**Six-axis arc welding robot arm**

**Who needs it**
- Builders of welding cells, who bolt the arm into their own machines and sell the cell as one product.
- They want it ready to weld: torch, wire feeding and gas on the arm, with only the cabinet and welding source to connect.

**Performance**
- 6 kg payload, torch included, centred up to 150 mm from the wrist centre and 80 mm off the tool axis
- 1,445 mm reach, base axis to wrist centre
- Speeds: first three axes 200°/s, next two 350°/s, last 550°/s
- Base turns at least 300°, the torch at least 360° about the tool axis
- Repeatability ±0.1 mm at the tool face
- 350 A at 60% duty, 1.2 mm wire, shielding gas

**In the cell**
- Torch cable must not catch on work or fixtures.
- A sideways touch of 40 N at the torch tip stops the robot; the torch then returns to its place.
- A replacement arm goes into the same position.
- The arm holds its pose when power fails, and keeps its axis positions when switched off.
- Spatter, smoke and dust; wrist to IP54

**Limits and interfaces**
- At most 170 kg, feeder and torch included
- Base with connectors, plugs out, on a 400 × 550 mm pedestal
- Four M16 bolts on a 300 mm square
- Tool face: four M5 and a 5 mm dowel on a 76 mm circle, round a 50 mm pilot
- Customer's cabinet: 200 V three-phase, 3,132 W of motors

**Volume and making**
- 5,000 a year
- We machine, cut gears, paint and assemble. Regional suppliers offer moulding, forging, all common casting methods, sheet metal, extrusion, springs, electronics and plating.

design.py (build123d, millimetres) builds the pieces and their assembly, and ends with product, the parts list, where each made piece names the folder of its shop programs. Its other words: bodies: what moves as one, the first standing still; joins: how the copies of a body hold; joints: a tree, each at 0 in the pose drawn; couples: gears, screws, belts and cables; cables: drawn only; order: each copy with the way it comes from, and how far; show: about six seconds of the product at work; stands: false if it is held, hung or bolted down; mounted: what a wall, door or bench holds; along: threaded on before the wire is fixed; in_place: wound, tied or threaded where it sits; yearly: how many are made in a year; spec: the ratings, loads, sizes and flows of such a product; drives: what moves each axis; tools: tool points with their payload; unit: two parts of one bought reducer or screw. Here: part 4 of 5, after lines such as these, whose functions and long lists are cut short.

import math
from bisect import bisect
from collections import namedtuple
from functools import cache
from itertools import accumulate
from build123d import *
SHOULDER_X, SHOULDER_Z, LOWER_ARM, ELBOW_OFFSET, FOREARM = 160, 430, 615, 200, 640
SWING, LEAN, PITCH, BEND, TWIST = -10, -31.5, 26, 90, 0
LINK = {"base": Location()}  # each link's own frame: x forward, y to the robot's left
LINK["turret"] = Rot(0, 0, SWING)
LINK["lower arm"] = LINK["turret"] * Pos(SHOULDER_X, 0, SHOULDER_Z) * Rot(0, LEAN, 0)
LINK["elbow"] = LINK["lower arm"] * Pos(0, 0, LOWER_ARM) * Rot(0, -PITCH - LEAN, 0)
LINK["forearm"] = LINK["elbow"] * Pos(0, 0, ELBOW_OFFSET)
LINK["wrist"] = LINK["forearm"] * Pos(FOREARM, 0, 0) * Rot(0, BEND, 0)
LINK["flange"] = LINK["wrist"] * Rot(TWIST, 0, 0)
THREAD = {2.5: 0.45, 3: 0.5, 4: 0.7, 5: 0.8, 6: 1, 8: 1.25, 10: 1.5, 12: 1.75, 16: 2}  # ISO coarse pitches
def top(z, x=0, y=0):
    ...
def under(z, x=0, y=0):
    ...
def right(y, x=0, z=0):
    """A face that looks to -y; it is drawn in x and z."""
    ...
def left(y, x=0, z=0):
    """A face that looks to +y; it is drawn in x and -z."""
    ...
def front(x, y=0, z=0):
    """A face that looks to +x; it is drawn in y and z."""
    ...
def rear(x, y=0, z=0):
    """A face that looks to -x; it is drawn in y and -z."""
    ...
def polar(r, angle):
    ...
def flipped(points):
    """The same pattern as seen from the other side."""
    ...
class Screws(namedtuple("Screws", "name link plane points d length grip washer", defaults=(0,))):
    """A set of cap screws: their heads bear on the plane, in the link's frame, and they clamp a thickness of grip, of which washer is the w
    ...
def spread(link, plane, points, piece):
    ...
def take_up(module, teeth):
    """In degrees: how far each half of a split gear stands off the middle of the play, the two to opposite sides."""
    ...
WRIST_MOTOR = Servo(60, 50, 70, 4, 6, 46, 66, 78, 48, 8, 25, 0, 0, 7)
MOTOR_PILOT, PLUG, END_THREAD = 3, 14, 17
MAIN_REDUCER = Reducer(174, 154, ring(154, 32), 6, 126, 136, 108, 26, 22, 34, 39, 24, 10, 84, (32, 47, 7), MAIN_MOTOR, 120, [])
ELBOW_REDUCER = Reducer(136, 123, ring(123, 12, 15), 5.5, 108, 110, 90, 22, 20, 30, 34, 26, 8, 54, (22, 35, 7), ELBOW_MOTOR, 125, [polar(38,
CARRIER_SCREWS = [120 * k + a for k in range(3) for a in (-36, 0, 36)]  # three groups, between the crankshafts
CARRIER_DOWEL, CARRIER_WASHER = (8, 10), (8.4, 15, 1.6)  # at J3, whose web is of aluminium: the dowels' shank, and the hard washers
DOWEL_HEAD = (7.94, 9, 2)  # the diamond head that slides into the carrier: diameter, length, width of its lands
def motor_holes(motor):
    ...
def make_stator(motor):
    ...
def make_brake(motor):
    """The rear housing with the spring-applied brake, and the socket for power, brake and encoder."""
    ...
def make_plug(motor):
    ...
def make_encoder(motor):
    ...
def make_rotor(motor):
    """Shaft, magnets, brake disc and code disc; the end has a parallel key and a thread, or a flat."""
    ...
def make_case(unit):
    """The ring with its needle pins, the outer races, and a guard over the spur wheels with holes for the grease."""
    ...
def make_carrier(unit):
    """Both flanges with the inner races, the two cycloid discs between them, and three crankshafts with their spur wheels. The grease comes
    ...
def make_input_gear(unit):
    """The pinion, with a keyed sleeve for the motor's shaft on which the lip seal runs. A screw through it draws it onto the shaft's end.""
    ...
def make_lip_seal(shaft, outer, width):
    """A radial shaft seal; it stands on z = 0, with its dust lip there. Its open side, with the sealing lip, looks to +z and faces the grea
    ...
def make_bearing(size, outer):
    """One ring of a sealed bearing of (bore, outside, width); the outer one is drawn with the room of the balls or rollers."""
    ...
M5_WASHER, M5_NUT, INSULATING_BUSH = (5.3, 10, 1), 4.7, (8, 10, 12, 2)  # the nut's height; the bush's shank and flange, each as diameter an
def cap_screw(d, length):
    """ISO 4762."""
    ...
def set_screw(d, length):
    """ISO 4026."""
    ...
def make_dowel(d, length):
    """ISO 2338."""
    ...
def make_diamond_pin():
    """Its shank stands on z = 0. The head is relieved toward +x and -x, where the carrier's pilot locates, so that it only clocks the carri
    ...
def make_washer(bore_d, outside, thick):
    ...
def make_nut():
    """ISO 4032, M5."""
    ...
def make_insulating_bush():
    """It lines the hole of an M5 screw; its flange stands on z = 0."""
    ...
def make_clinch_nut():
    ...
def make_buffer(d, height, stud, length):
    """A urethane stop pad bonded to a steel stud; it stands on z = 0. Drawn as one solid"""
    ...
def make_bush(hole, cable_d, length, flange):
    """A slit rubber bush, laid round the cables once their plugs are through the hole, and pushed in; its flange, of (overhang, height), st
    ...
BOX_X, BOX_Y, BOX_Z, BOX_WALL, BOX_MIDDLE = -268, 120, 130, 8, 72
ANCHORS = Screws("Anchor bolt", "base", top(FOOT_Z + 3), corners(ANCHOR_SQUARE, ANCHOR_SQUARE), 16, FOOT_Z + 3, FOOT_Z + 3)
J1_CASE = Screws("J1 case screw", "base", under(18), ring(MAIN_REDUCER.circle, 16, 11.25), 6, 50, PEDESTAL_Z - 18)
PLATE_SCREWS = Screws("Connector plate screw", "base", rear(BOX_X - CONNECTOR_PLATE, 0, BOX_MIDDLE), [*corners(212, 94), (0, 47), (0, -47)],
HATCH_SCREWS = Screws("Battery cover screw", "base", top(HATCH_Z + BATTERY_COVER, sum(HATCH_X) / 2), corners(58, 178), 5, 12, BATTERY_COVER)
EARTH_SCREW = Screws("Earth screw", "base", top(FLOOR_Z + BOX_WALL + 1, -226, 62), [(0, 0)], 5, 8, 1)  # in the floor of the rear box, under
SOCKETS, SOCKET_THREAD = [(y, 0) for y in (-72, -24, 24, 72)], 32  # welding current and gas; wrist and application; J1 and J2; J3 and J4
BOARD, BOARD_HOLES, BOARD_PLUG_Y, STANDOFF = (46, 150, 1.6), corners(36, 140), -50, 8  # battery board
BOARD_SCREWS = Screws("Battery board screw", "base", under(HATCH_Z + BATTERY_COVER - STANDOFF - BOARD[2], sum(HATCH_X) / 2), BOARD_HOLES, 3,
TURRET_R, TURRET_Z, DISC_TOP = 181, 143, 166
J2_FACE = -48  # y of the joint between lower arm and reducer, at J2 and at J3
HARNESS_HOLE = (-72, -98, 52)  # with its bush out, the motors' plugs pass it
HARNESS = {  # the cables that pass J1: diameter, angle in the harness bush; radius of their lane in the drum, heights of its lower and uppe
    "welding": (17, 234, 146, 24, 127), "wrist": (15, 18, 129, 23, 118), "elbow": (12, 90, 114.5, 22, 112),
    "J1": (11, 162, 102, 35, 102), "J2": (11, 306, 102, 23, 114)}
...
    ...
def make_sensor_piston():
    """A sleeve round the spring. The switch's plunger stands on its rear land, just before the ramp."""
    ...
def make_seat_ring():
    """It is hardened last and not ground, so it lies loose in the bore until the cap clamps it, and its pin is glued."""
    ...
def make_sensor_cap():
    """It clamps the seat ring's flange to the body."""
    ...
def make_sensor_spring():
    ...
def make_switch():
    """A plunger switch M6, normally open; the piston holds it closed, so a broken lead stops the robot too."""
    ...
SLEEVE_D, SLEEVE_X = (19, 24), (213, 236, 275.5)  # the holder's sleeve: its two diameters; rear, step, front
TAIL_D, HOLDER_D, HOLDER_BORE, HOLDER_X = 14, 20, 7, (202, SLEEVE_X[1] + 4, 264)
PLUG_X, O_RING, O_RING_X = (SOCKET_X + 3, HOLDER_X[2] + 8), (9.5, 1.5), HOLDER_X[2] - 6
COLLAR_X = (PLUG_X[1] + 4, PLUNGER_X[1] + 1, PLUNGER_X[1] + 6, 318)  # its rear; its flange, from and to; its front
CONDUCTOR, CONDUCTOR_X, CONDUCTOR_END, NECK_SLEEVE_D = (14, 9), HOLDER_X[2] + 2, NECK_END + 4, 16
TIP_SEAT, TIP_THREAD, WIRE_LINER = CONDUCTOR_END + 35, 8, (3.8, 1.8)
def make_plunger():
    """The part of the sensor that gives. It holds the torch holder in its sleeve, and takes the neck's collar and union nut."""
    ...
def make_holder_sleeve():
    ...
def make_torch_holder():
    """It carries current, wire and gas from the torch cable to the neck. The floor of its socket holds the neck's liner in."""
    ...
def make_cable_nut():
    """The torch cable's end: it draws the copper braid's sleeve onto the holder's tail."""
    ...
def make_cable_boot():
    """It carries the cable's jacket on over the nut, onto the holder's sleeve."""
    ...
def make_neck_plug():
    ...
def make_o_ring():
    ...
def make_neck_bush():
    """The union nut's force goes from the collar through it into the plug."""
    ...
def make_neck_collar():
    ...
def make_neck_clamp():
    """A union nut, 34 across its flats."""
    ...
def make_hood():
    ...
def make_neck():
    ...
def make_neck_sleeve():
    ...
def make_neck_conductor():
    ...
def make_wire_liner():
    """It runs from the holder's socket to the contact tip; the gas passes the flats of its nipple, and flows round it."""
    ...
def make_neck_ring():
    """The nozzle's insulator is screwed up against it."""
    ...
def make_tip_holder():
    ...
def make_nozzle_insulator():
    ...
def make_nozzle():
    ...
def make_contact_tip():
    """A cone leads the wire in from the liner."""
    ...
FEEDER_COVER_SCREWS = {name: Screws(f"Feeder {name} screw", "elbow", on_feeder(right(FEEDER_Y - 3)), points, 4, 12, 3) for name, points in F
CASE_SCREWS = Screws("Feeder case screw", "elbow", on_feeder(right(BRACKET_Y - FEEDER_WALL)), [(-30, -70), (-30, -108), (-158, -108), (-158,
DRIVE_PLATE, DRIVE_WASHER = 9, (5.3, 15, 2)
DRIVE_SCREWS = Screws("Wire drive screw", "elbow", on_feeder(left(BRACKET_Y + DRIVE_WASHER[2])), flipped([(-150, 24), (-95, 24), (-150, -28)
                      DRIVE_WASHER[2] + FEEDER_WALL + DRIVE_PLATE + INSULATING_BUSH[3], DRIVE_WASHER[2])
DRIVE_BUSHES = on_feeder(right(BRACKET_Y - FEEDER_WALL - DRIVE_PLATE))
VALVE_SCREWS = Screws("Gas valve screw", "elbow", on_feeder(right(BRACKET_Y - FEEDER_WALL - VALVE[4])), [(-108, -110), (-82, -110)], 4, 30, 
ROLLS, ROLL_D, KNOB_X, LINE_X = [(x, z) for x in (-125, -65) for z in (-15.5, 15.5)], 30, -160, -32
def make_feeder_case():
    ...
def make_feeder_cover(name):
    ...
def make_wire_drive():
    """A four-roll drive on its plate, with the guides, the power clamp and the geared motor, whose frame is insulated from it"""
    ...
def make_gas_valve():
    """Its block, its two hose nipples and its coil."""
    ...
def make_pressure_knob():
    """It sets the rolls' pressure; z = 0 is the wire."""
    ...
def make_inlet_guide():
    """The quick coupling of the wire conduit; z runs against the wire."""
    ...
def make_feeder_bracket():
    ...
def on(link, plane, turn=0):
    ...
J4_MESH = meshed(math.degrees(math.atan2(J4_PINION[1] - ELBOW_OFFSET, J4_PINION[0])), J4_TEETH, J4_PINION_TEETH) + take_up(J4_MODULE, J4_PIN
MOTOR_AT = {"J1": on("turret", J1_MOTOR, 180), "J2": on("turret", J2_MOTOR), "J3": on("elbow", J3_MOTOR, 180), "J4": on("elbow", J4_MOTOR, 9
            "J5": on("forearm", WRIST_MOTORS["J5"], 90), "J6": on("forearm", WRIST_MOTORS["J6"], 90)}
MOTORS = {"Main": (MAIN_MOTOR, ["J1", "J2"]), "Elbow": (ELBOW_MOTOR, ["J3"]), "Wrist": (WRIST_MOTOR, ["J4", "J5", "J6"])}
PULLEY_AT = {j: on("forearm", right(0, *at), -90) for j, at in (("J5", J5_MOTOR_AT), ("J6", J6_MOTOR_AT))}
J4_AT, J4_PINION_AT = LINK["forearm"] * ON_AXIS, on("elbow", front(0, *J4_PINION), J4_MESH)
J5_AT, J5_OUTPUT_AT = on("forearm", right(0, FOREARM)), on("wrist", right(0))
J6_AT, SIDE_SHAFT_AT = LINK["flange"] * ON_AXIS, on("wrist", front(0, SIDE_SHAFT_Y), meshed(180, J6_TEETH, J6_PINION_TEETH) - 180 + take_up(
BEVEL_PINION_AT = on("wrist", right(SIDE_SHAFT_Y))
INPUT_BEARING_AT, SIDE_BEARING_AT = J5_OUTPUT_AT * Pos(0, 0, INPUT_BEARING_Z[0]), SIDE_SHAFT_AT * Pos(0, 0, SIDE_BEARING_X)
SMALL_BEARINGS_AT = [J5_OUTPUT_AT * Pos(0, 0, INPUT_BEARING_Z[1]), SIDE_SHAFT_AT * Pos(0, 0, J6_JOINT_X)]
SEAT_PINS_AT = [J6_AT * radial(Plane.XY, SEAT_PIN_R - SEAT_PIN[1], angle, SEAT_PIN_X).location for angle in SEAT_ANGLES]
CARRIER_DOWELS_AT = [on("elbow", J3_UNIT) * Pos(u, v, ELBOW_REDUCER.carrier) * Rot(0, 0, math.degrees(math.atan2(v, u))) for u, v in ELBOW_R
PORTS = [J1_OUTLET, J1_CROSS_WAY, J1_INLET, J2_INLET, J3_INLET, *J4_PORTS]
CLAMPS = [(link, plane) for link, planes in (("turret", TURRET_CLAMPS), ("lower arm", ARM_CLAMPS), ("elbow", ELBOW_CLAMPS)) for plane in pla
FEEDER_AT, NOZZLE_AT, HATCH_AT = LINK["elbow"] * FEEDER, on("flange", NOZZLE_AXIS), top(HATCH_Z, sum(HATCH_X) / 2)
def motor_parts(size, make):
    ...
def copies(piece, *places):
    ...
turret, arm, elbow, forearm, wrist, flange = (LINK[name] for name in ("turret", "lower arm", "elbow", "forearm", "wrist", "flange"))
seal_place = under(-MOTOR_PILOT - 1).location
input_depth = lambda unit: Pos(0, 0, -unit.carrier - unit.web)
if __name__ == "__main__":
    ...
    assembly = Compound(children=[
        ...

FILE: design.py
        *LID_SCREWS.copies(),  # Motor cap screw
        turret * make_guide_cover(),  # Guide cover-1
        *GUIDE_SCREWS.copies(),  # Guide cover screw
        on("turret", GLAND_AT) * make_gland(),  # Gland-1
        on("turret", GLAND_AT.offset(-GUIDE_COVER.wall - 4)) * make_gland_nut(),  # Gland nut-1
        *copies(make_grommet(), on("turret", GUIDE_NOTCH), on("elbow", BOX_NOTCH)),  # Grommet
        on("turret", J2_CABLE_HOLE) * make_bush(*CABLE_BUSH),  # Cable bush-1
        on("turret", top(TURRET_Z, *HARNESS_HOLE[:2])) * make_harness_bush(),  # Harness bush-1
        *copies(make_bush(*EDGE_BUSH), *(on("elbow", ELBOW_HOLES_AT) * Pos(*p) for p in flipped(ELBOW_HOLES))),  # Edge bush
        on("forearm", BAY_HOLE) * make_bay_bush(),  # Bay bush-1
        on("elbow", MOTOR_COVER_HOLE.offset(-0.6)) * make_bush(*LEAD_BUSH),  # Lead bush-1
        *copies(make_blanking_plug(), *(on("forearm", left(y, *p)) for y, points in ((BAY_Y, BAY_PLUGS), (BEAM_Y[1], TROUGH_PLUGS)) for p in points)),  # Blanking plug
        *copies(make_clamp_bracket(), *(on(*clamp) for clamp in CLAMPS)),  # Clamp bracket
        *copies(make_line_clamp(), *(on(link, plane.offset(CLAMP_SHEET)) for link, plane in CLAMPS)),  # Line clamp
        *[screw for link, plane in CLAMPS if link != "lower arm" for screw in clamp_screws(link, plane).copies()],  # Clamp screw
        *[screw for plane in ARM_CLAMPS for screw in clamp_screws("lower arm", plane).copies()],  # Arm clamp screw

        arm * make_lower_arm(),  # Lower arm-1
        arm * make_arm_cover(),  # Arm cover-1
        *ARM_COVER_SCREWS.copies(),  # Arm cover screw
        *[on("lower arm", plane) * Pos(*p, -ARM_SHEET) * Rot(180, 0, 0) * make_clinch_nut() for plane in ARM_CLAMPS for p in CLAMP_HOLES],  # Clinch nut
        arm * make_cover_liner(),  # Cover liner-1
        *ARM_EARTH.copies(),  # Arm earth screw
        *GREASE_PLUGS.copies(),  # Grease plug
        *GREASE_PLUGS.washers(*SEALING_RING),  # Sealing ring
        *copies(make_buffer(*PAD), *(on("lower arm", pad) for pad in ARM_PADS)),  # Stop pad

        on("lower arm", left(J2_FACE, 0, LOWER_ARM)) * make_case(ELBOW_REDUCER),  # Elbow reducer case-1
        on("elbow", J3_UNIT) * make_carrier(ELBOW_REDUCER),  # Elbow reducer carrier-1
        MOTOR_AT["J3"] * input_depth(ELBOW_REDUCER) * make_input_gear(ELBOW_REDUCER),  # Elbow reducer pinion-1
        MOTOR_AT["J3"] * seal_place * make_lip_seal(*ELBOW_REDUCER.seal),  # Elbow motor seal-1
        *motor_parts("Elbow", make_stator),  # Elbow motor stator
        *motor_parts("Elbow", make_brake),  # Elbow motor brake
        *motor_parts("Elbow", make_encoder),  # Elbow motor encoder
        *motor_parts("Elbow", make_plug),  # Elbow motor plug
        *motor_parts("Elbow", make_rotor),  # Elbow motor rotor
        *J3_CASE.copies(),  # J3 case screw
        *J3_CARRIER.copies(),  # J3 carrier screw
        *J3_CARRIER.washers(*CARRIER_WASHER),  # J3 carrier washer
        *copies(make_diamond_pin(), *CARRIER_DOWELS_AT),  # J3 carrier dowel
        *J3_MOTOR_SCREWS.copies(),  # J3 motor screw
        *J3_DRAW.copies(),  # J3 draw screw

        elbow * make_elbow_housing(),  # Elbow housing-1
        elbow * make_elbow_cover(),  # Elbow cover-1
        *BOX_SCREWS.copies(),  # Elbow cover screw
        elbow * make_motor_cover(),  # Motor cover-1
        *MOTOR_BOX_SCREWS.copies(),  # Motor cover screw
        elbow * make_gear_cover(),  # Gear cover-1
        *GEAR_COVER_SCREWS.copies(),  # Gear cover screw
        *spread("elbow", front(GEAR_X - 6), GEAR_COVER_DOWELS, make_dowel(4, 12)),  # Gear cover dowel
        *motor_parts("Wrist", make_stator),  # Wrist motor stator
        *motor_parts("Wrist", make_brake),  # Wrist motor brake
        *motor_parts("Wrist", make_encoder),  # Wrist motor encoder
        *motor_parts("Wrist", make_plug),  # Wrist motor plug
        *motor_parts("Wrist", make_rotor),  # Wrist motor rotor
        *J4_MOTOR_SCREWS.copies(),  # J4 motor screw
        on("elbow", J4_UNIT) * make_gearhead(),  # Gearhead housing-1
        on("elbow", J4_UNIT, -J4_MESH) * make_gearhead_output(),  # Gearhead output-1
        MOTOR_AT["J4"] * Pos(0, 0, -GEARHEAD) * make_gearhead_input(),  # Gearhead input-1
        *GEARHEAD_SCREWS.copies(),  # Gearhead screw
        J4_PINION_AT * make_j4_pinion(),  # J4 pinion-1
        J4_PINION_AT * Rot(0, 0, -2 * take_up(J4_MODULE, J4_PINION_TEETH)) * make_j4_pinion_ring(),  # J4 pinion ring-1
        *copies(cap_screw(PINION_RING_SCREWS.d, PINION_RING_SCREWS.length), *(J4_PINION_AT * Pos(*p, PINION_X[2]) for p in PINION_RING_SCREWS.points)),  # J4 pinion ring screw
        on("elbow", PINION_SCREW.plane.offset(-PINION_WASHER[2])) * make_washer(*PINION_WASHER),  # J4 pinion washer-1
        *PINION_SCREW.copies(),  # J4 pinion screw
        *copies(make_bearing(J4_BEARING, outer=True), *(J4_AT * Pos(0, 0, x) for x in J4_BEARING_X)),  # J4 bearing outer
        *copies(make_bearing(J4_BEARING, outer=False), *(J4_AT * Pos(0, 0, x) for x in (J4_BEARING_X[0] + J4_PRELOAD, J4_BEARING_X[1]))),  # J4 bearing inner
        J4_AT * make_spacer(outer=True),  # Outer spacer-1
        J4_AT * make_spacer(outer=False),  # Inner spacer-1
        on("elbow", RETAINER_SCREWS.plane.offset(J4_NIP - RETAINER_SCREWS.grip)) * make_retainer(),  # Bearing retainer-1
        *RETAINER_SCREWS.copies(),  # Bearing retainer screw
        J4_AT * make_j4_shaft(),  # J4 shaft-1
        J4_AT * KEY_SEAT.location * make_j4_key(),  # J4 key-1
        J4_AT * make_j4_gear(),  # J4 gear-1
        J4_AT * Pos(0, 0, J4_BEARING_X[0] + J4_PRELOAD - J4_NUT[1]) * make_locknut(),  # J4 locknut-1
        J4_AT * under(NOSE_X).location * make_lip_seal(*J4_SEAL),  # J4 seal-1
        J4_AT * Pos(0, 0, BARREL_X) * make_lip_seal(*J4_REAR_SEAL),  # J4 rear seal-1
        forearm * make_j4_flange(),  # J4 flange-1
        *J4_FLANGE_SCREWS.copies(),  # J4 flange screw
        *spread("forearm", front(J4_SHAFT_X[1] - 6), J4_DOWEL, make_dowel(5, 12)),  # J4 flange dowel

        forearm * make_forearm(),  # Forearm-1
        *ROOT_SCREWS.copies(),  # Forearm screw
        *spread("forearm", front(ROOT_X[0] - 8), ROOT_DOWELS, make_dowel(6, 16)),  # Forearm dowel
        forearm * make_side_cover(),  # Side cover-1
        *SIDE_SCREWS.copies(),  # Side cover screw
        *copies(make_motor_plate(), *(on("forearm", right(SEAT_Y, *at)) for at in (J5_MOTOR_AT, J6_MOTOR_AT))),  # Motor plate
        *MOTOR_PLATE_SCREWS["J5"].copies(),  # J5 motor plate screw
        *MOTOR_PLATE_SCREWS["J6"].copies(),  # J6 motor plate screw
        *WRIST_MOTOR_SCREWS["J5"].copies(),  # J5 motor screw
        *WRIST_MOTOR_SCREWS["J6"].copies(),  # J6 motor screw
        PULLEY_AT["J5"] * make_pulley(J5_MOTOR_PULLEY),  # J5 motor pulley-1
        PULLEY_AT["J6"] * make_pulley(J6_MOTOR_PULLEY),  # J6 motor pulley-1

        J5_AT * make_pulley(J5_PULLEY),  # J5 pulley-1
        J5_OUTPUT_AT * make_pulley(J6_PULLEY),  # J6 pulley-1
        PULLEY_AT["J5"] * pulley_screw(J5_MOTOR_PULLEY),  # Set screw M3x6-1
        J5_AT * pulley_screw(J5_PULLEY),  # Set screw M3x6-2
        J5_OUTPUT_AT * pulley_screw(J6_PULLEY),  # Set screw M3x6-3
        PULLEY_AT["J6"] * pulley_screw(J6_MOTOR_PULLEY),  # Set screw M3x4-1
        forearm * make_belt(J5_MOTOR_AT, J5_PULLEYS, J5_BELT_Y),  # J5 belt-1
        forearm * make_belt(J6_MOTOR_AT, J6_PULLEYS, J6_BELT_Y),  # J6 belt-1
        J5_AT * make_j5_housing(),  # J5 unit housing-1
        J5_OUTPUT_AT * make_j5_output(),  # J5 unit output-1
        J5_AT * make_wave_generator(),  # J5 wave generator-1
        *J5_UNIT_SCREWS.copies(),  # J5 unit screw
        J5_OUTPUT_AT * make_j6_input_shaft(),  # J6 input shaft-1
        INPUT_BEARING_AT * make_bearing(INPUT_BEARING, outer=True),  # Input bearing outer-1
        INPUT_BEARING_AT * make_bearing(INPUT_BEARING, outer=False),  # Input bearing inner-1
        *copies(make_washer(*SHIM), INPUT_BEARING_AT * Pos(0, 0, -SHIM[2]), SIDE_SHAFT_AT * Pos(0, 0, BEVEL_WHEEL.end)),  # Shim
        *copies(make_bearing(SMALL_BEARING, outer=True), *SMALL_BEARINGS_AT),  # Small bearing outer
        *copies(make_bearing(SMALL_BEARING, outer=False), *SMALL_BEARINGS_AT),  # Small bearing inner

        wrist * make_wrist_housing(),  # Wrist housing-1
        *WRIST_SCREWS.copies(),  # Wrist screw
        BEVEL_PINION_AT * make_bevel(BEVEL_PINION),  # Bevel pinion-1
        BEVEL_PINION_AT * bevel_pin(BEVEL_PINION),  # Bevel pinion pin-1
        SIDE_SHAFT_AT * make_bevel(BEVEL_WHEEL),  # Bevel wheel-1
        SIDE_SHAFT_AT * front(BEVEL_WHEEL.flat + BEVEL_SCREW, 0, BEVEL_WHEEL.fixing_z).location * set_screw(BEVEL_SCREW, BEVEL_SCREW),  # Bevel wheel screw-1
        SIDE_SHAFT_AT * make_side_shaft(),  # Side shaft-1
        SIDE_BEARING_AT * make_bearing(SIDE_BEARING, outer=True),  # Side bearing outer-1
        SIDE_BEARING_AT * make_bearing(SIDE_BEARING, outer=False),  # Side bearing inner-1
        J6_AT * make_j6_shaft(),  # J6 shaft-1
        J6_AT * Rot(0, 0, -2 * take_up(1, J6_TEETH)) * make_j6_gear_ring(),  # J6 gear ring-1
        *J6_RING_SCREWS.copies(),  # J6 gear ring screw
        J6_AT * Pos(0, 0, J6_BEARING_X) * make_bearing(J6_BEARING, outer=True),  # J6 bearing outer-1
        J6_AT * Pos(0, 0, J6_BEARING_X) * make_bearing(J6_BEARING, outer=False),  # J6 bearing inner-1
        J6_AT * Pos(0, 0, J6_SEAL_X) * make_lip_seal(*J6_SEAL),  # J6 seal-1
        on("wrist", front(J6_BEARING_X + J6_BEARING[2])) * make_j6_retainer(),  # J6 retainer-1
        *J6_RETAINER_SCREWS.copies(),  # J6 retainer screw
        wrist * make_j6_cover(),  # J6 cover-1
        *J6_COVER_SCREWS.copies(),  # J6 cover screw
        *BULGE_SCREWS.copies(),  # J6 bulge screw
        *spread("wrist", front(J6_JOINT_X - 6), J6_COVER_DOWELS, make_dowel(4, 12)),  # J6 cover dowel
        *[port.plug() for port in WRIST_PORTS],  # Wrist port plug
        J6_AT * make_tool_flange(),  # Tool flange-1
        *FLANGE_SCREWS.copies(),  # Tool flange screw
        *spread("flange", front(J6_SHAFT_END - 4), FLANGE_DOWEL, make_dowel(3, 8)),  # Tool flange dowel
        *spread("flange", front(FLANGE_X[1] - 6), TOOL_DOWEL, make_dowel(5, 12)),  # Tool dowel

        J6_AT * make_insulator(),  # Insulator-1
        flange * make_torch_mount(),  # Torch mount-1
        *spread("flange", front(INSULATOR_X[1] - 6), MOUNT_DOWEL, make_dowel(5, 12)),  # Torch mount dowel
        *spread("flange", front(MOUNT_X), MOUNT_SCREWS.points, make_insulating_bush()),  # Torch mount bush
        *MOUNT_SCREWS.washers(*M5_WASHER),  # Torch mount washer
        *MOUNT_SCREWS.copies(),  # Torch mount screw
        J6_AT * make_sensor_body(),  # Sensor body-1
        *spread("flange", top(-SENSOR_FLAT - 5), [(x, 0) for x in SENSOR_DOWELS], make_dowel(4, 10)),  # Sensor dowel
        *SENSOR_SCREWS.copies(),  # Sensor screw
        J6_AT * Pos(0, 0, SPRING_X) * make_sensor_spring(),  # Sensor spring-1
        J6_AT * make_sensor_piston(),  # Sensor piston-1
        J6_AT * make_plunger(),  # Sensor plunger-1
        *copies(make_dowel(*SEAT_PIN), *SEAT_PINS_AT),  # Seat pin
        J6_AT * make_seat_ring(),  # Seat ring-1
        J6_AT * GUIDE_PIN_AT.offset(2 - GUIDE_PIN[1]).location * make_dowel(*GUIDE_PIN),  # Guide pin-1
        J6_AT * make_sensor_cap(),  # Sensor cap-1
        J6_AT * SWITCH_AT.location * make_switch(),  # Collision switch-1
        J6_AT * make_hood(),  # Hood-1
        J6_AT * make_holder_sleeve(),  # Holder sleeve-1
        J6_AT * make_torch_holder(),  # Torch holder-1
        J6_AT * make_cable_nut(),  # Torch cable nut-1
        J6_AT * make_cable_boot(),  # Torch cable boot-1
        J6_AT * make_neck_plug(),  # Neck plug-1
        J6_AT * Pos(0, 0, O_RING_X) * make_o_ring(),  # Neck O-ring-1
        J6_AT * make_neck_bush(),  # Neck bush-1
        J6_AT * make_neck_collar(),  # Neck collar-1
        J6_AT * NECK_KEY_AT.offset(-0.9 - GUIDE_PIN[1]).location * make_dowel(*GUIDE_PIN),  # Neck key-1
        J6_AT * make_neck_clamp(),  # Neck clamp-1
        flange * make_neck_conductor(),  # Neck conductor-1
        flange * make_neck_sleeve(),  # Neck sleeve-1
        flange * make_neck(),  # Neck-1
        flange * make_wire_liner(),  # Wire liner-1
        NOZZLE_AT * make_neck_ring(),  # Neck ring-1
        NOZZLE_AT * make_tip_holder(),  # Tip holder-1
        NOZZLE_AT * make_contact_tip(),  # Contact tip-1
        NOZZLE_AT * make_nozzle_insulator(),  # Nozzle insulator-1
        NOZZLE_AT * make_nozzle(),  # Nozzle-1

        elbow * make_feeder_bracket(),  # Feeder bracket-1
        *BRACKET_SCREWS.copies(),  # Feeder bracket screw
        FEEDER_AT * make_feeder_case(),  # Feeder case-1
        *CASE_SCREWS.copies(),  # Feeder case screw
        FEEDER_AT * make_wire_drive(),  # Wire drive-1
        FEEDER_AT * make_gas_valve(),  # Gas valve-1
        *VALVE_SCREWS.copies(),  # Gas valve screw
        *DRIVE_SCREWS.copies(),  # Wire drive screw
        *DRIVE_SCREWS.washers(*DRIVE_WASHER),  # Wire drive washer
        *spread("elbow", DRIVE_BUSHES, flipped(DRIVE_SCREWS.points), make_insulating_bush()),  # Wire drive bush
        *spread("elbow", DRIVE_BUSHES.offset(INSULATING_BUSH[3]), flipped(DRIVE_SCREWS.points), make_nut()),  # Wire drive nut
        FEEDER_AT * Pos(KNOB_X, 0, 0) * make_pressure_knob(),  # Pressure knob-1
        FEEDER_AT * rear(0).location * make_inlet_guide(),  # Inlet guide-1
        FEEDER_AT * make_feeder_cover("lid"),  # Feeder lid-1
        *FEEDER_COVER_SCREWS["lid"].copies(),  # Feeder lid screw
        FEEDER_AT * make_feeder_cover("door"),  # Feeder door-1
        *FEEDER_COVER_SCREWS["door"].copies(),  # Feeder door screw
    ])


# ================================================================ the product
WHITE, BLACK, STEEL = "#e9ebdd paint", "black paint", "steel"
SCREWS = {  # by the body that carries them
    "base": [PLATE_SCREWS, HATCH_SCREWS, BOARD_SCREWS, EARTH_SCREW, J1_CASE],
    "turret": [J1_CARRIER, J1_MOTOR_SCREWS, J2_CARRIER, J2_MOTOR_SCREWS, HUB_SCREWS, DOG_SCREWS, LID_SCREWS, GUIDE_SCREWS],
    "lower arm": [J2_CASE, J3_CASE, ARM_COVER_SCREWS, GREASE_PLUGS, ARM_EARTH],
    "elbow": [J3_CARRIER, J3_MOTOR_SCREWS, BOX_SCREWS, MOTOR_BOX_SCREWS, GEAR_COVER_SCREWS, J4_MOTOR_SCREWS, GEARHEAD_SCREWS, RETAINER_SCREWS, BRACKET_SCREWS, CASE_SCREWS, DRIVE_SCREWS, VALVE_SCREWS, *FEEDER_COVER_SCREWS.values()],
    "J4 pinion": [PINION_SCREW, PINION_RING_SCREWS], "J1 rotor": [J1_DRAW], "J2 rotor": [J2_DRAW], "J3 rotor": [J3_DRAW],
    "forearm": [J4_FLANGE_SCREWS, ROOT_SCREWS, SIDE_SCREWS, J5_UNIT_SCREWS, *MOTOR_PLATE_SCREWS.values(), *WRIST_MOTOR_SCREWS.values()],
    "wrist": [WRIST_SCREWS, J6_COVER_SCREWS, BULGE_SCREWS, J6_RETAINER_SCREWS],
    "flange": [J6_RING_SCREWS, FLANGE_SCREWS, MOUNT_SCREWS, SENSOR_SCREWS]}
MOTOR_NAMES = {"Main": ("AC servo motor 200 V 1100 W, wound for 2000 rpm rated and 5000 at the top, with 24 V brake, thermal protector, 17 bit absolute encoder and plug", (3900, 1100, 200, 40, 1560)),  # grams of stator, brake, encoder, plug, rotor
               "Elbow": ("AC servo motor 200 V 600 W, 3000 rpm rated and 5000 at the top, with 24 V brake, thermal protector, 17 bit absolute encoder and plug", (1750, 450, 150, 30, 720)),
               "Wrist": ("AC servo motor 200 V 110 W, 3000 rpm rated and 6000 at the top, with 24 V brake, thermal protector, 17 bit absolute encoder and plug", (440, 250, 60, 10, 160))}
MOTOR_PARTS = ("stator", "brake", "encoder", "plug", "rotor")
REDUCER_NAMES = {"Main": (f"two-stage cycloidal reducer {MAIN_REDUCER.ratio}:1, 540 N m, with main bearings, seal and input gear", MAIN_REDUCER, (3100, 3100, 280)),
                 "Elbow": (f"two-stage cycloidal reducer {ELBOW_REDUCER.ratio}:1, 245 N m, with main bearings, seal and input gear", ELBOW_REDUCER, (1750, 1900, 130))}
GEARHEAD_NAME = f"strain wave gearbox size 17, {J4_GEARHEAD}:1, 16 N m rated and 34 peak, 60 mm flange"
INSULATING_BUSH_NAME = "glass-epoxy shoulder bush for M5, shank {} x {}, flange {} x {}".format(*INSULATING_BUSH)
J5_UNIT_NAME = f"hollow strain wave reducer {J5_RATIO}:1, 26 N m, with crossed roller bearing and seals"


def made(name, material, finish, **more):
    return {name: {"folder": name.lower().replace(" ", "_"), "material": material, "finish": finish, **more}}


def bought(name, sold_as, finish=None, material=None, grams=None, threads=None, **more):
    words = {"bought": sold_as, "finish": finish, "material": material, "grams": grams, "threads": threads, **more}
    return {name: {word: value for word, value in words.items() if value is not None}}


def thread(male, d, z0, z1, pitch=None, at=(0, 0), plane=Plane.XY):
    ends = [[round(v, 2) for v in plane.from_local_coords((*at, z))] for z in (z0, z1)]
    return {"male": male, "d": d, "pitch": pitch or THREAD[d], "from": ends[0], "to": ends[1]}


def tapped(d, z0, z1, points, plane=Plane.XY):
    return [thread(False, d, z0, z1, at=p, plane=plane) for p in points]


def motor_pieces(size):
    (name, grams), servo = MOTOR_NAMES[size], MOTORS[size][0]
    finishes = (BLACK, "aluminium" if size == "Elbow" else BLACK, "black plastic", "black plastic", STEEL)
    end = [thread(False, servo.end_thread, -servo.shaft, END_THREAD - servo.shaft)] if servo.end_thread else None
    return {piece: words for part, finish, g in zip(MOTOR_PARTS, finishes, grams) for piece, words in bought(f"{size} motor {part}", name, finish, "steel", g, end if part == "rotor" else None).items()}


def reducer_pieces(size):
    name, unit, grams = REDUCER_NAMES[size]
    return {**bought(f"{size} reducer case", name, WHITE, "steel", grams[0], tapped(unit.hole, 0, unit.flange, unit.holes) if unit.hole in THREAD else None),
            **bought(f"{size} reducer carrier", name, STEEL, "steel", grams[1], tapped(unit.screw, unit.carrier, unit.carrier - 18, [polar(unit.screw_circle / 2, a) for a in CARRIER_SCREWS])),
            **bought(f"{size} reducer pinion", name, STEEL, "steel", grams[2]), **seal_piece(f"{size} motor seal", unit.seal)}


def seal_piece(name, size):
    return bought(name, "radial shaft seal NBR {} x {} x {}".format(*size), "black rubber", "rubber NBR")


def bearing_pieces(name, sold_as, grams=(None, None)):
    return {**bought(f"{name} outer", sold_as, STEEL, "steel", grams[0]), **bought(f"{name} inner", sold_as, STEEL, "steel", grams[1])}


def pulley_piece(name, pulley):
    outside = pulley.hub[0] / 2 if pulley.hub[1] < pulley.screw_z < pulley.hub[2] else pulley_r(pulley.teeth) - 2
    return bought(name, f"timing pulley S3M, {pulley.teeth} teeth, bore {pulley.bore[0]}", "aluminium", "aluminium", threads=tapped(3, outside, pulley.bore[0] / 2, [(0, 0)], front(0, 0, pulley.screw_z)))


def bevel_piece(name, gear):
    fixing = tapped(BEVEL_SCREW, gear.hub_d / 2, gear.flat, [(0, 0)], front(0, 0, gear.fixing_z)) if gear.flat else None
    return bought(name, f"hardened and lapped bevel gear, module 1, {gear.teeth} teeth, bore {gear.bore}, with {'flat and set screw' if gear.flat else 'pin hole'}", STEEL, "steel", threads=fixing)


def pad_piece(name, pad):
    return bought(name, "urethane stop buffer {} x {} on a 12.9 steel stud M{} x {}".format(*pad), "#e4e3a4 plastic", "TPU", threads=[thread(True, pad[2], 0, -pad[3])])


def bush_piece(name, bush):
    return bought(name, "slit push-in cable grommet {} x {}".format(*bush), "black rubber", "rubber CR")


def names(*kinds):
    """Copies: a piece's name for its only copy, (name, numbers), or a set of screws."""
    found = []
    for kind in kinds:
        name, *numbers = (kind.name, *range(1, len(kind.points) + 1)) if isinstance(kind, Screws) else (kind, 1) if isinstance(kind, str) else kind
        found += [f"{name}-{n}" for n in numbers]
    return found


def motor(joint, parts=MOTOR_PARTS):
    size, (_, joints) = next(item for item in MOTORS.items() if joint in item[1][1])
    return [(f"{size} motor {part}", joints.index(joint) + 1) for part in parts]


def housing(joint):
    return motor(joint, MOTOR_PARTS[:-1])


def rotor(joint):
    return motor(joint, MOTOR_PARTS[-1:])


def clamp(number):
    kinds = [clamp_screws(*place).name for place in CLAMPS[:number]]
    return [("Clamp bracket", number), ("Line clamp", number), (kinds[-1], *(2 * kinds.count(kinds[-1]) - k for k in (1, 0)))]


def all_of(name, count):
    return name, *range(1, count + 1)


def spot(place, *point):
    return [round(v, 3) for v in (place * Pos(*point)).position]


def way(place, *direction):
    return [round(v, 6) for v in ((place * Pos(*direction)).position - place.position).normalized()]


def hinge(name, parent, child, place, axis=(0, 0, 1), span=None, pose=0):
    return {"name": name, "type": "hinge", "on": parent, "moves": child, "at": spot(place, 0, 0, 0), "axis": way(place, *axis), **({"range": [a - pose for a in span]} if span else {})}


def put(place, direction, travel, *kinds):
    """A step of assembly: the copies come from that direction, in a link's frame or at any other place."""
    group = [k for k in kinds if isinstance(k, str) and k.startswith("@")]
    return {"put": group or names(*kinds), "from": way(LINK[place] if isinstance(place, str) else place, *direction), "travel": travel}


def first(*kinds):
    return {"put": names(*kinds)}


def screw_in(screws):
    return put(screws.link, screws.plane.z_dir, screws.length + 12, screws)


def fit_clamp(number):
    return [put(on(*CLAMPS[number - 1]), UP, 30, kind) for kind in clamp(number)]


def plug_port(port):
    name, ports = ("Port plug", PORTS) if port in PORTS else ("Wrist port plug", WRIST_PORTS)
    return put(port.link, port.plane.z_dir, port.d + 8, (name, ports.index(port) + 1))


def fit_motor(joint, seal, pinion, draw, screws):
    """The reducer's input gear is screwed onto the motor first, and goes in with it."""
    at = MOTOR_AT[joint]
    return [put(at, UP, 60, seal), {"group": f"{joint} motor", "steps": [first(*motor(joint)), put(at, DOWN, 60, pinion), screw_in(draw)]}, put(at, UP, 280, f"@{joint} motor"), screw_in(screws)]


def belt_motor(joint, number, set_screw_copy):
    at = PULLEY_AT[joint]
    return [{"group": f"{joint} motor", "steps": [first(("Motor plate", number)), put(at, DOWN, 50, *motor(joint)), screw_in(WRIST_MOTOR_SCREWS[joint]),
                                                  put(at, UP, 40, f"{joint} motor pulley"), put(at, FORE, 30, set_screw_copy)]},
            put("forearm", RIGHT, 130, f"@{joint} motor"), screw_in(MOTOR_PLATE_SCREWS[joint])]


def bearing(name, number):
    return (f"{name} outer", number), (f"{name} inner", number)


def cable(d, *legs, finish="black rubber"):
    """legs: (body, points in its frame) or (body, place, points). It runs through each point on the circle that its neighbours give."""
    stations = [(leg[0], Vector(spot(leg[1] if len(leg) == 3 else LINK[leg[0]], *p))) for leg in legs for p in leg[-1]]
    steps = [(b[1] - a[1]) / (b[1] - a[1]).length ** 2 for a, b in zip(stations, stations[1:])]
    ways = [(a + b).normalized() for a, b in zip(steps[:1] + steps, steps + steps[-1:])]
    return {"d": d, "finish": finish, "through": [[body, [round(v, 1) for v in p], [round(v, 3) for v in w]] for (body, p), w in zip(stations, ways)]}


def sleeve(line, d, first_station, last_station):
    """A corrugated sleeve over that stretch of a cable."""
    return {"d": d, "finish": "black plastic", "through": line["through"][first_station:last_station + 1]}


def plug_end(body, joint, lead):
    """The last stretch of a motor's cable, into its plug."""
    servo = next(m for m, joints in MOTORS.values() if joint in joints)
    return body, MOTOR_AT[joint], [(0, (servo.square + servo.socket) / 2, servo.stator - PLUG - z) for z in (lead, 0)]


def through_grommet(body, notch, side, *heights):
    return body, on(body, notch), [(GROMMET[1] / 2 + side * CONDUIT_PITCH / 2, 0, z) for z in heights]


def through_clamp(number, *along):
    link, plane = CLAMPS[number - 1]
    return link, on(link, plane), [(0, y, CLAMP_SHEET + CLAMP_TAB + LINE_D / 2) for y in along]


def through_bay_bush(side):
    """It turns up into its hole beside the torch cable."""
    return "forearm", on("forearm", BAY_HOLE), [(x, y - side * BAY_LEADS[1] / 2, z) for x, y, z in ((-21, 5, 23), (-6, 1.5, 17), (0, 0, 3), (0, 0, -4), (0, 0, -11))]


def behind_socket(number, y=0, z=0):
    """From the back of a socket's insert, out through its cord grip."""
    return [(BOX_X + x, SOCKETS[number][0] + y, BOX_MIDDLE + z) for x in (7, 20, 28)]

def round_j1(name, number, *inside, y_off=0):
    """From a socket along the drum's floor, up through a U-bend, back under the turret and through the harness bush. The bend travels half as far as J1 turns:
    at +170 degrees the lower run is still 25 degrees long, and at -170 the upper run 78. Each lies in a greased spring sleeve, and all five are tied side by side to a band, which keeps
    them in their lanes and holds the upper run up; the sleeves and ties are left out"""
    d, angle, r, low, high = HARNESS[name]
    u, v = polar(HARNESS_R, angle)
    x, y, bend, rise, fold = HARNESS_HOLE[0] + u, HARNESS_HOLE[1] + v, (high - low) / 2, min(3.5 * d, TURRET_Z - high + 14), 65
    lower = [(-180, 0.42 * SOCKETS[number][0] + 6 + y_off, BOX_MIDDLE - 10), *((*polar(r, a), low + z) for a, z in ((162, 26), (140, 9), (115, 1), (90, 0)))]
    turn = [(*polar(r, fold - math.degrees(bend * math.sin(t) / r)), low + bend * (1 - math.cos(t))) for t in (k * math.pi / 4 for k in range(5))]
    upper = [(*polar(r + (math.hypot(x, y) - r) * share, a), high + (TURRET_Z - rise - high) * share) for a, share in ((105, 0), (140, 0.15), (175, 0.65))]
    along = Vector(y, -x).normalized() * rise
    up = [(x + along.X * (1 - math.cos(t)), y + along.Y * (1 - math.cos(t)), TURRET_Z - rise * math.sin(t)) for t in (math.pi / 2, math.pi / 4, 0)]
    return ("base", [*behind_socket(number, y_off), *lower, *turn]), ("turret", [*upper, *up, (x, y, (TURRET_Z + DISC_TOP) / 2), (x, y, DISC_TOP - 1), *inside])


UP, DOWN, FORE, AFT, LEFT, RIGHT = (0, 0, 1), (0, 0, -1), (1, 0, 0), (-1, 0, 0), (0, 1, 0), (0, -1, 0)
PLUGS, CARRIER_WASHERS = all_of("Blanking plug", len(BAY_PLUGS + TROUGH_PLUGS)), all_of("J3 carrier washer", len(CARRIER_SCREWS))
J4_RATIO, J5_TOTAL = J4_GEARHEAD * J4_TEETH / J4_PINION_TEETH, J5_RATIO * J5_PULLEYS[1] / J5_PULLEYS[0]
J6_RATIO = J6_TEETH / J6_PINION_TEETH * BEVEL_TEETH[1] / BEVEL_TEETH[0] * J6_PULLEYS[1] / J6_PULLEYS[0]
DRIVES = {  # the motor's rated torque in N m, ratio, efficiency, peak as a multiple of rated, degrees a second
    "J1": (5.25, MAIN_REDUCER.ratio, 0.8, 2.5, 240), "J2": (5.25, MAIN_REDUCER.ratio, 0.8, 2.5, 240), "J3": (1.91, ELBOW_REDUCER.ratio, 0.8, 2.8, 230),
    "J4": (0.35, J4_RATIO, 0.72, 2.5, 430), "J5": (0.35, J5_TOTAL, 0.72, 2.5, 430), "J6": (0.35, J6_RATIO, 0.88, 2, 630)}
# Its clamps and loops at J2 and J3 are set for easy bends at both ends of each range
WELDING_LINE = cable(
    LINE_D, ("turret", on("turret", GLAND_AT), [(0, 0, -6), (0, 0, 8), (0, 0, 28)]), ("turret", [(-56, -209, 229), (-32, -208, 208), (-6, -185, 200)]), through_clamp(1, -8, 8, 18),
    ("lower arm", [(-64, -242, -80), (1, -245, -25), (15, -233, 36)]), through_clamp(2, -18, -8, 8), ("lower arm", [(2, -202, 255), (3, -202, 315)]), through_clamp(3, -8, 8, 18),
    ("lower arm", [(-40, -204, 484), (-64, -178, 567), (-28, -156, 649), (62, -163, 699)]), through_clamp(4, -18, -8, 8), ("elbow", [(163, -174, 206)]), through_clamp(5, 8, -8),
    ("elbow", [(96, -170, 244), (10, -123, 302), (-106, -81, 352), (-166, -88, 341), (-225, -61, 349), (-237, 10, 365), (-201, 51, 353), (-177, 57, 337)]),  # the loop keeps inboard of the lower arm, which passes it as J3 folds back
    ("elbow", FEEDER_AT, [(LINE_X, 0, 52), (LINE_X, 0, 34), (LINE_X, 0, 14)]), finish="#2e3036 rubber")

product = {
    "name": "Six-axis arc welding robot",
    "yearly": 5000,
    "pieces": {
        **made("Base", "cast iron", WHITE),
        **made("Connector plate", "steel DC01", "zinc steel"),
        **made("Battery cover", "steel DC01", WHITE),
        **made("Battery board", "FR4", "green"),
        **made("Turret", "ductile iron", WHITE),
        **made("Hub", "cast iron", "cast iron"),
        **made("Stop dog", "alloy steel 42CrMo4", "blackened steel"),
        **made("Motor cap", "aluminium A380", WHITE),
        **made("Guide cover", "aluminium A380", WHITE),
        **made("Grommet", "rubber NBR", "black rubber"),
        **made("Clamp bracket", "steel DC01", WHITE),
        **made("Lower arm", "aluminium A356", WHITE),
        **made("Arm cover", "steel DC01", WHITE),
        **made("Cover liner", "PA6", "black plastic"),
        **made("Elbow housing", "aluminium A356", WHITE),
        **made("Elbow cover", "aluminium A380", WHITE),
        **made("Motor cover", "aluminium A380", WHITE),
        **made("Gear cover", "aluminium A380", WHITE),
        **made("J4 pinion", "alloy steel 42CrMo4", STEEL),
        **made("J4 pinion ring", "alloy steel 42CrMo4", STEEL),
        **made("J4 gear", "alloy steel 42CrMo4", STEEL),
        **made("J4 shaft", "steel C45", STEEL),
        **made("Outer spacer", "steel C45", STEEL),
        **made("Inner spacer", "steel C45", STEEL),
        **made("Bearing retainer", "steel DC01", "zinc steel"),
        **made("J4 flange", "aluminium A356", WHITE),
        **made("Forearm", "aluminium A356", WHITE),
        **made("Side cover", "aluminium A380", WHITE),
        **made("Motor plate", "steel DC01", "zinc steel"),
        **made("J6 input shaft", "alloy steel 42CrMo4", STEEL),
        **made("Wrist housing", "aluminium A356", WHITE),
        **made("Side shaft", "alloy steel 42CrMo4", STEEL),
        **made("J6 shaft", "alloy steel 42CrMo4", STEEL),
        **made("J6 gear ring", "alloy steel 42CrMo4", STEEL),
        **made("J6 retainer", "steel DC01", "zinc steel"),
        **made("J6 cover", "aluminium A356", WHITE),
        **made("Tool flange", "steel C45", "blackened steel"),
        **made("Insulator", "phenolic laminate", "black plastic"),
        **made("Torch mount", "aluminium A356", "aluminium"),
        **made("Sensor body", "aluminium 6061-T6", "aluminium", threads=[thread(True, SENSOR_THREAD, CAP_X[0] + 2, SENSOR_X[1], 1.5)]),
        **made("Sensor cap", "aluminium 6061-T6", "aluminium", threads=[thread(False, SENSOR_THREAD, CAP_X[0], SEAT_X[1] - 3, 1.5)]),
        **made("Sensor piston", "brass C360", "brass"),
        **made("Sensor spring", "spring steel", STEEL),
        **made("Seat ring", "alloy steel 42CrMo4", STEEL),
        **made("Sensor plunger", "steel C45", "blackened steel", threads=[thread(True, PLUNGER_D, CLAMP_X[0] + 1, PLUNGER_X[1], 1.5)]),
        **made("Holder sleeve", "phenolic laminate", "#8a5a32 plastic"),
        **made("Torch holder", "brass C360", "brass", threads=[thread(True, TAIL_D, HOLDER_X[0], SLEEVE_X[0] - 3, 1)]),
        **made("Hood", "rubber NBR", "black rubber"),
        **made("Neck clamp", "brass C360", "chrome", threads=[thread(False, PLUNGER_D, CLAMP_X[0], COLLAR_X[2] - 4, 1.5)]),
        **made("Neck plug", "brass C360", "brass"),
        **made("Neck bush", "phenolic laminate", "#8a5a32 plastic"),
        **made("Neck collar", "brass C360", "chrome"),
        **made("Neck conductor", "copper", "copper", threads=[thread(False, 10, CONDUCTOR_END, CONDUCTOR_END - 14, 1, plane=NOZZLE_AXIS)]),
        **made("Neck", "brass C260", "chrome"),
        **made("Neck ring", "brass C360", "brass"),
        **made("Tip holder", "brass C360", "brass", threads=[thread(True, 10, CONDUCTOR_END - 11, CONDUCTOR_END - 3, 1), thread(True, 14, CONDUCTOR_END + 6, CONDUCTOR_END + 13, 1)]),
        **made("Nozzle", "copper", "chrome", threads=[thread(False, 18, NOZZLE_Z, NOZZLE_Z + 11, 1)]),
        **made("Feeder bracket", "mild steel S235", BLACK),
        **made("Feeder case", "PA6-GF30", "#3c3c40 plastic"),
        **made("Feeder lid", "PC", "#4a4a50 plastic"),
        **made("Feeder door", "PC", "#5c2026 plastic"),

        **motor_pieces("Main"), **motor_pieces("Elbow"), **motor_pieces("Wrist"), **reducer_pieces("Main"), **reducer_pieces("Elbow"),
        **bought("Gearhead housing", GEARHEAD_NAME, "aluminium", "aluminium", 480, tapped(4, 0, GEARHEAD, motor_holes(WRIST_MOTOR))),
        **bought("Gearhead output", GEARHEAD_NAME, STEEL, "steel", 140, [thread(False, 5, GEAR_WALL_X - J4_GEAR_X[1], GEAR_WALL_X - J4_GEAR_X[1] + 14)]),
        **bought("Gearhead input", GEARHEAD_NAME, STEEL, "steel", 110),
        **bought("J5 unit housing", J5_UNIT_NAME, STEEL, "steel", 400),
        **bought("J5 unit output", J5_UNIT_NAME, STEEL, "steel", 400, tapped(4, J5_UNIT_Z[0], J5_UNIT_Z[0] + 13, OUTPUT_HOLES)),
        **bought("J5 wave generator", J5_UNIT_NAME, STEEL, "steel", 120),
        **bearing_pieces("J4 bearing", "angular contact ball bearing 71813, 65 x 85 x 10, matched back to back", (75, 55)),
        **bearing_pieces("J6 bearing", "sealed crossed roller bearing 50 x 66 x 8, preloaded", (50, 30)),
        **bearing_pieces("Small bearing", "BEARING 688"), **bearing_pieces("Input bearing", "BEARING 608"), **bearing_pieces("Side bearing", "BEARING 6000"),
        **bought("Shim", "shim ring 8 x 12 x 0.2", STEEL, "steel"),
        **seal_piece("J4 seal", J4_SEAL), **seal_piece("J4 rear seal", J4_REAR_SEAL), **seal_piece("J6 seal", J6_SEAL),
        **pulley_piece("J5 motor pulley", J5_MOTOR_PULLEY), **pulley_piece("J6 motor pulley", J6_MOTOR_PULLEY), **pulley_piece("J5 pulley", J5_PULLEY), **pulley_piece("J6 pulley", J6_PULLEY),
        **bought("J5 belt", "timing belt 60 S3M 705", "black rubber", "rubber CR", 10), **bought("J6 belt", "timing belt 60 S3M 831", "black rubber", "rubber CR", 12),
        **bevel_piece("Bevel pinion", BEVEL_PINION), **bevel_piece("Bevel wheel", BEVEL_WHEEL),
        **bought("J4 key", "parallel key DIN 6885 A {} x {} x {}".format(*J4_KEY), STEEL, "steel"),
        **bought("J4 locknut", "precision locknut M65 x 2", "blackened steel", "steel", threads=[thread(False, J4_BEARING[0], 0, J4_NUT[1], J4_NUT[2])]),
        **bought("J4 pinion washer", "mudguard washer {} x {} x {}".format(*PINION_WASHER), "zinc steel", "steel"),
        **pad_piece("Stop pad", PAD), **bought("J1 stop pad", "urethane bumper pad 12 x 9 x 3, 90 Shore A", "#e4e3a4 plastic", "TPU"),
        **bought("Socket", "keyed round panel connector M32, 8 poles of 250 V 25 A and 20 for signals, IP67, with cord grip", "aluminium", "aluminium", 120, [thread(True, SOCKET_THREAD, 0, -14, 1.5)]),
        **bought("Signal socket", "keyed round panel connector M32, 55 poles of 250 V 5 A, IP67, with cord grip", "aluminium", "aluminium", 120, [thread(True, SOCKET_THREAD, 0, -14, 1.5)]),
        **bought(ANCHORS.name, "socket head anchor bolt M16", "zinc steel", "steel"),
        **bought("Welding socket", "insulated welding panel socket M32, 400 A, with gas passage", "black plastic", "PA6", 160, [thread(True, SOCKET_THREAD, 0, -14, 1.5)]),
        **bought("Earth terminal", "ring terminal M5 for 1.5 to 2.5 mm2, toothed", "copper", "copper"),
        **bush_piece("Cable bush", CABLE_BUSH), **bush_piece("Edge bush", EDGE_BUSH), **bush_piece("Lead bush", LEAD_BUSH),
        **bought("Harness bush", "split multi-cable grommet 53 x 21, a cord grip for five cables", "black rubber", "rubber CR"),
        **bought("Bay bush", "split multi-cable grommet 25.5 x 9, IP65, a cord grip for two 7 mm cables", "black rubber", "rubber CR"),
        **bought("Blanking plug", "push-in blanking plug for a 6.6 mm hole", "#e9ebdd rubber", "rubber CR"),
        **bought("Torch cable nut", "torch cable end nut M14 x 1, 400 A", "brass", "brass", threads=[thread(False, TAIL_D, SLEEVE_X[0], HOLDER_X[0], 1)]),
        **bought("Torch cable boot", "insulating cable boot 24 x 21", "black rubber", "silicone"),
        **bought("Neck sleeve", "silicone-coated glass sleeving 14 x 1, 4 kV, 250 C", "#b0482c rubber", "silicone"),
        **bought("Wire liner", "coiled steel neck liner for 1.2 mm wire, with nipple", STEEL, "spring steel", flexible=True),
        **bought("Neck O-ring", "ORING {}x{}".format(*O_RING), "black rubber", "rubber FKM"),
        **bought("Torch mount bush", INSULATING_BUSH_NAME, "#c8c890 plastic", "FR4"), **bought("Wire drive bush", INSULATING_BUSH_NAME, "#c8c890 plastic", "FR4"),
        **bought("Gas valve", "2/2-way solenoid valve for shielding gas, normally shut, 24 V 6 W", "brass", "brass", 150),
        **bought("Socket nut", "lock nut M32 x 1.5", "nickel", "brass", threads=[thread(False, SOCKET_THREAD, 0, 6, 1.5)]),
        **bought("Gland", "cable gland M32 x 1.5", "#4a4a50 plastic", "PA6", threads=[thread(True, GLAND_THREAD, 0, -10, 1.5)]),
        **bought("Gland nut", "polyamide lock nut M32 x 1.5", "#4a4a50 plastic", "PA6", threads=[thread(False, GLAND_THREAD, 0, 4, 1.5)]),
        **bought("Line clamp", f"cable clamp {LINE_D} mm", "zinc steel", "steel"),
        **bought("Collision switch", "plunger switch M6, normally open, 0.4 mm to let go, 24 V", "black plastic", "stainless steel", 6, [thread(True, 6, 0, -4)]),
        **bought("Contact tip", "contact tip M6 for 1.2 mm wire, 350 A", "copper", "copper", threads=[thread(True, 6, TIP_SEAT, TIP_SEAT - TIP_THREAD)]),
        **bought("Nozzle insulator", "nozzle insulator for a 350 A torch", "#8a5a32 plastic", "phenolic laminate", threads=[thread(False, 14, CONDUCTOR_END + 4, CONDUCTOR_END + 15, 1), thread(True, 18, NOZZLE_Z, NOZZLE_Z + 10, 1)]),
        **bought("Wire drive", "four-roll wire drive with insulated geared motor 24 V 80 W and encoder", "aluminium", "aluminium", 2300,
                 [thread(False, 8, 14, 2, at=(KNOB_X, 0)), thread(False, 10, -182, -170, plane=front(0))]),
        **bought("Pressure knob", "pressure knob with stud M8", "black plastic", "PA6", 30, [thread(True, 8, 14, 4)]),
        **bought("Inlet guide", "wire conduit coupling M10", "black plastic", "PA6", 10, [thread(True, 10, 172, 182)]),
        **{s.name: {"bought": f"ISO4762 M{s.d}x{s.length}", "finish": "blackened steel"} for s in [*sum(SCREWS.values(), []), *(clamp_screws(*place) for place in CLAMPS)]},
        **{f"Set screw M3x{length}": {"bought": f"ISO4026 M3x{length}"} for length in (4, 6)},
        **bought("Bevel wheel screw", f"ISO4026 M{BEVEL_SCREW}x{BEVEL_SCREW}"), **bought("Port plug", "ISO4026 M10x10"), **bought("Wrist port plug", "ISO4026 M6x6"),
        **bought("Anchor washer", "ISO7089 M16"), **bought("Standoff", f"STANDOFF M3x{STANDOFF}"), **bought("Clinch nut", "CLINCH M5"),
        **bought("Torch mount washer", "ISO7089 M5"), **bought("Wire drive nut", "ISO4032 M5"), **bought("Wire drive washer", "thick washer DIN 7349, {} x {} x {}".format(*DRIVE_WASHER), "zinc steel", "steel"),
        **bought("J3 carrier washer", "washer ISO 7092, 300 HV, {} x {} x {}".format(*CARRIER_WASHER), STEEL, "steel"), **bought("Sealing ring", "sealing ring DIN 7603, 6 x 10 x 1", "copper", "copper"),
        **{name: {"bought": f"ISO2338 {size}"} for size, dowels in {
            "3x6": ["Guide pin", "Neck key"], "3x8": ["Tool flange dowel"], "4x10": ["Sensor dowel"], "4x12": ["Gear cover dowel", "J6 cover dowel"],
            "5x12": ["J4 flange dowel", "Tool dowel", "Torch mount dowel"], "6x16": ["Hub dowel", "Forearm dowel"]}.items() for name in dowels},
        **bought("J3 carrier dowel", "hardened diamond locating pin, shank {} m6 x {}, head {} x {}".format(*CARRIER_DOWEL, *DOWEL_HEAD), STEEL, "steel"),
        **bought("Seat pin", "hardened and ground dowel pin ISO 8734, {} x {}".format(*SEAT_PIN), STEEL, "bearing steel 100Cr6"), **bought("Bevel pinion pin", "grooved pin ISO 8740, 2 x 12", STEEL, "steel")},
    "bodies": {
        "base": names("Base"),
        "turret": names("Turret", "Hub", "Hub dowel", "Stop dog", ("J1 stop pad", 1, 2), "Motor cap", "Guide cover", "Gland", "Gland nut", "Grommet", "Cable bush", "Harness bush", *clamp(1), ("Port plug", 2, 3, 4),
                        ("Main reducer carrier", 1, 2), ("Main motor seal", 1, 2), *housing("J1"), *housing("J2"), *SCREWS["turret"]),
        "lower arm": names("Lower arm", "Arm cover", "Cover liner", all_of("Clinch nut", 4), all_of("Stop pad", 3), *clamp(2), *clamp(3), ("Main reducer case", 2), "Elbow reducer case",
                           ("Earth terminal", 2), ("Sealing ring", 1, 2), *SCREWS["lower arm"]),
        "elbow": names("Elbow housing", "Elbow cover", "Motor cover", "Gear cover", ("Gear cover dowel", 1, 2), ("Grommet", 2), *clamp(4), *clamp(5), "Elbow reducer carrier", CARRIER_WASHERS, ("J3 carrier dowel", 1, 2),
                       "Elbow motor seal", *housing("J3"), *housing("J4"), "Gearhead housing", ("J4 bearing outer", 1, 2), "Outer spacer", "Bearing retainer", "J4 seal", "J4 rear seal", ("Port plug", 5, 6, 7),
                       "Feeder bracket", "Feeder case", "Wire drive", *(all_of(f"Wire drive {part}", 4) for part in ("washer", "bush", "nut")), "Pressure knob", "Inlet guide", "Feeder lid", "Feeder door",
                       "Gas valve", ("Edge bush", 1, 2), "Lead bush", *SCREWS["elbow"]),
        "forearm": names("J4 shaft", "J4 key", "J4 gear", "J4 locknut", ("J4 bearing inner", 1, 2), "Inner spacer", "J4 flange", "J4 flange dowel", "Forearm", ("Forearm dowel", 1, 2), "Side cover", ("Motor plate", 1, 2),
                         *housing("J5"), *housing("J6"), "J5 belt", "J6 belt", "J5 unit housing", "Bay bush", PLUGS, *SCREWS["forearm"]),
        "wrist": names("Wrist housing", "J5 unit output", ("Small bearing outer", 1, 2), "Input bearing outer", "Side bearing outer", "J6 bearing outer", "J6 retainer", "J6 seal", "J6 cover", ("J6 cover dowel", 1, 2),
                       all_of("Wrist port plug", 4), *SCREWS["wrist"]),
        "flange": names("J6 shaft", "J6 gear ring", "J6 bearing inner", "Tool flange", "Tool flange dowel", "Tool dowel", "Insulator", "Torch mount", "Torch mount dowel", all_of("Torch mount bush", 4), all_of("Torch mount washer", 4),
                        "Sensor body", ("Sensor dowel", 1, 2), "Sensor spring", "Sensor piston", "Sensor plunger", all_of("Seat pin", 3), "Seat ring", "Guide pin", "Sensor cap", "Collision switch", "Hood",
                        "Holder sleeve", "Torch holder", "Torch cable nut", "Torch cable boot", "Neck plug", "Neck O-ring", "Neck bush", "Neck collar", "Neck key", "Neck clamp", "Neck conductor", "Neck sleeve", "Neck",
                        "Wire liner", "Neck ring", "Tip holder", "Contact tip", "Nozzle insulator", "Nozzle", *SCREWS["flange"]),
        "J1 rotor": names(*rotor("J1"), ("Main reducer pinion", 1), J1_DRAW),
        "J2 rotor": names(*rotor("J2"), ("Main reducer pinion", 2), J2_DRAW),
        "J3 rotor": names(*rotor("J3"), "Elbow reducer pinion", J3_DRAW),
        "J4 pinion": names("J4 pinion", "J4 pinion ring", "Gearhead output", "J4 pinion washer", *SCREWS["J4 pinion"]),
        "J4 rotor": names(*rotor("J4"), "Gearhead input"),
        "J5 input": names("J5 wave generator", "J5 pulley", ("Set screw M3x6", 2)),
        "J5 rotor": names(*rotor("J5"), "J5 motor pulley", ("Set screw M3x6", 1)),
        "J6 side shaft": names("Side shaft", "Bevel wheel", "Bevel wheel screw", ("Shim", 2), "Side bearing inner", ("Small bearing inner", 2)),
        "J6 input": names("J6 input shaft", "Bevel pinion", "Bevel pinion pin", "J6 pulley", ("Set screw M3x6", 3), ("Shim", 1), "Input bearing inner", ("Small bearing inner", 1)),
        "J6 rotor": names(*rotor("J6"), "J6 motor pulley", ("Set screw M3x4", 1))},
    "joins": [[copy, f"{seat}-1", "press"] for seat, kinds in {
        "Battery cover": [all_of("Standoff", 4)], "Arm cover": [all_of("Clinch nut", 4)], "Hub": [("Main motor seal", 1)], "Turret": [("Main motor seal", 2), "Cable bush", "Harness bush", "Hub dowel"],
        "Elbow housing": [("J3 carrier dowel", 1, 2), "Elbow motor seal", "J4 rear seal", ("Gear cover dowel", 1, 2), ("J4 bearing outer", 1, 2), ("Edge bush", 1, 2)],
        "Motor cover": ["Lead bush"], "Forearm": ["Bay bush", PLUGS], "Gear cover": ["J4 seal"], "J4 shaft": [("J4 bearing inner", 1, 2), "J4 flange dowel"], "J4 flange": [("Forearm dowel", 1, 2)],
        "J5 unit output": ["Input bearing outer", ("Small bearing outer", 1)], "J6 input shaft": ["Input bearing inner", ("Small bearing inner", 1), "Bevel pinion pin"],
        "Side shaft": ["Side bearing inner", ("Small bearing inner", 2)], "Wrist housing": ["Side bearing outer", "J6 seal", ("J6 cover dowel", 1, 2)], "J6 cover": ["J6 bearing outer"],
        "J6 shaft": ["J6 bearing inner", "Tool flange dowel"], "Tool flange": ["Tool dowel"], "Torch mount": ["Torch mount dowel"], "Sensor body": ["Hood", ("Sensor dowel", 1, 2)],
        "Sensor plunger": [all_of("Seat pin", 3)], "Holder sleeve": ["Torch cable boot"], "Neck collar": ["Neck key"]}.items() for copy in names(*kinds)]
    + [[*names(a, b), how] for how, pairs in {
        "snap": [(("Grommet", 1), "Turret"), (("Grommet", 2), "Elbow housing")],
        "glue": [(("J1 stop pad", 1), "Stop dog"), (("J1 stop pad", 2), "Stop dog"), ("Cover liner", "Arm cover"), ("Guide pin", "Seat ring"), ("Holder sleeve", "Sensor plunger"), ("Torch holder", "Holder sleeve")],
        "solder": [("Neck plug", "Neck conductor"), ("Neck collar", "Neck"), ("Neck ring", "Neck")]}.items() for a, b in pairs],
    "joints": [
        hinge("J1", "base", "turret", on("base", J1_UNIT), UP, (-170, 170), SWING),
        hinge("J2", "turret", "lower arm", on("turret", J2_UNIT), UP, (-90, 155), LEAN),
        hinge("J3", "lower arm", "elbow", on("elbow", J3_UNIT), DOWN, (-85, 155), PITCH + LEAN),
        hinge("J4", "elbow", "forearm", J4_AT * Pos(0, 0, J4_BEARING_X[1]), UP, (-155, 155)),
        hinge("J5", "forearm", "wrist", J5_AT * Pos(0, 0, J5_UNIT_Z[1]), DOWN, (-135, 135), BEND),
        hinge("J6", "wrist", "flange", J6_AT * Pos(0, 0, J6_BEARING_X), UP, (-205, 205), TWIST),
        *(hinge(f"{j} rotor", link, f"{j} rotor", MOTOR_AT[j]) for j, link in zip(DRIVES, ("turret", "turret", "elbow", "elbow", "forearm", "forearm"))),
        hinge("J4 pinion", "elbow", "J4 pinion", J4_PINION_AT * Pos(0, 0, GEAR_WALL_X)),
        hinge("J5 input", "forearm", "J5 input", J5_AT * Pos(0, 0, J5_UNIT_Z[2])),
        hinge("J6 side shaft", "wrist", "J6 side shaft", SIDE_BEARING_AT),
        hinge("J6 input", "wrist", "J6 input", INPUT_BEARING_AT)],
    "couples": [
        {"follows": "J1 rotor", "drive": "J1", "ratio": MAIN_REDUCER.ratio, "between": ["Main reducer pinion-1", "Main reducer carrier-1"], "unit": True},
        {"follows": "J2 rotor", "drive": "J2", "ratio": -MAIN_REDUCER.ratio, "between": ["Main reducer pinion-2", "Main reducer case-2"], "unit": True},
        {"follows": "J3 rotor", "drive": "J3", "ratio": -ELBOW_REDUCER.ratio, "between": ["Elbow reducer pinion-1", "Elbow reducer carrier-1"], "unit": True},
        {"follows": "J4 pinion", "drive": "J4", "ratio": -J4_TEETH / J4_PINION_TEETH, "between": ["J4 pinion-1", "J4 gear-1"]},
        {"follows": "J4 rotor", "drive": "J4 pinion", "ratio": J4_GEARHEAD, "between": ["Gearhead input-1", "Gearhead output-1"], "unit": True},
        {"follows": "J5 input", "drive": "J5", "ratio": J5_RATIO, "between": ["J5 wave generator-1", "J5 unit output-1"], "unit": True},
        {"follows": "J5 rotor", "drive": "J5 input", "between": ["J5 motor pulley-1", "J5 pulley-1"], "belt": "J5 belt-1"},
        {"follows": "J6 side shaft", "drive": "J6", "ratio": -J6_TEETH / J6_PINION_TEETH, "between": ["Side shaft-1", "J6 shaft-1"]},
        {"follows": "J6 input", "drive": "J6 side shaft", "ratio": -BEVEL_TEETH[1] / BEVEL_TEETH[0], "between": ["Bevel pinion-1", "Bevel wheel-1"]},
        {"follows": "J6 rotor", "drive": "J6 input", "between": ["J6 motor pulley-1", "J6 pulley-1"], "belt": "J6 belt-1"}],
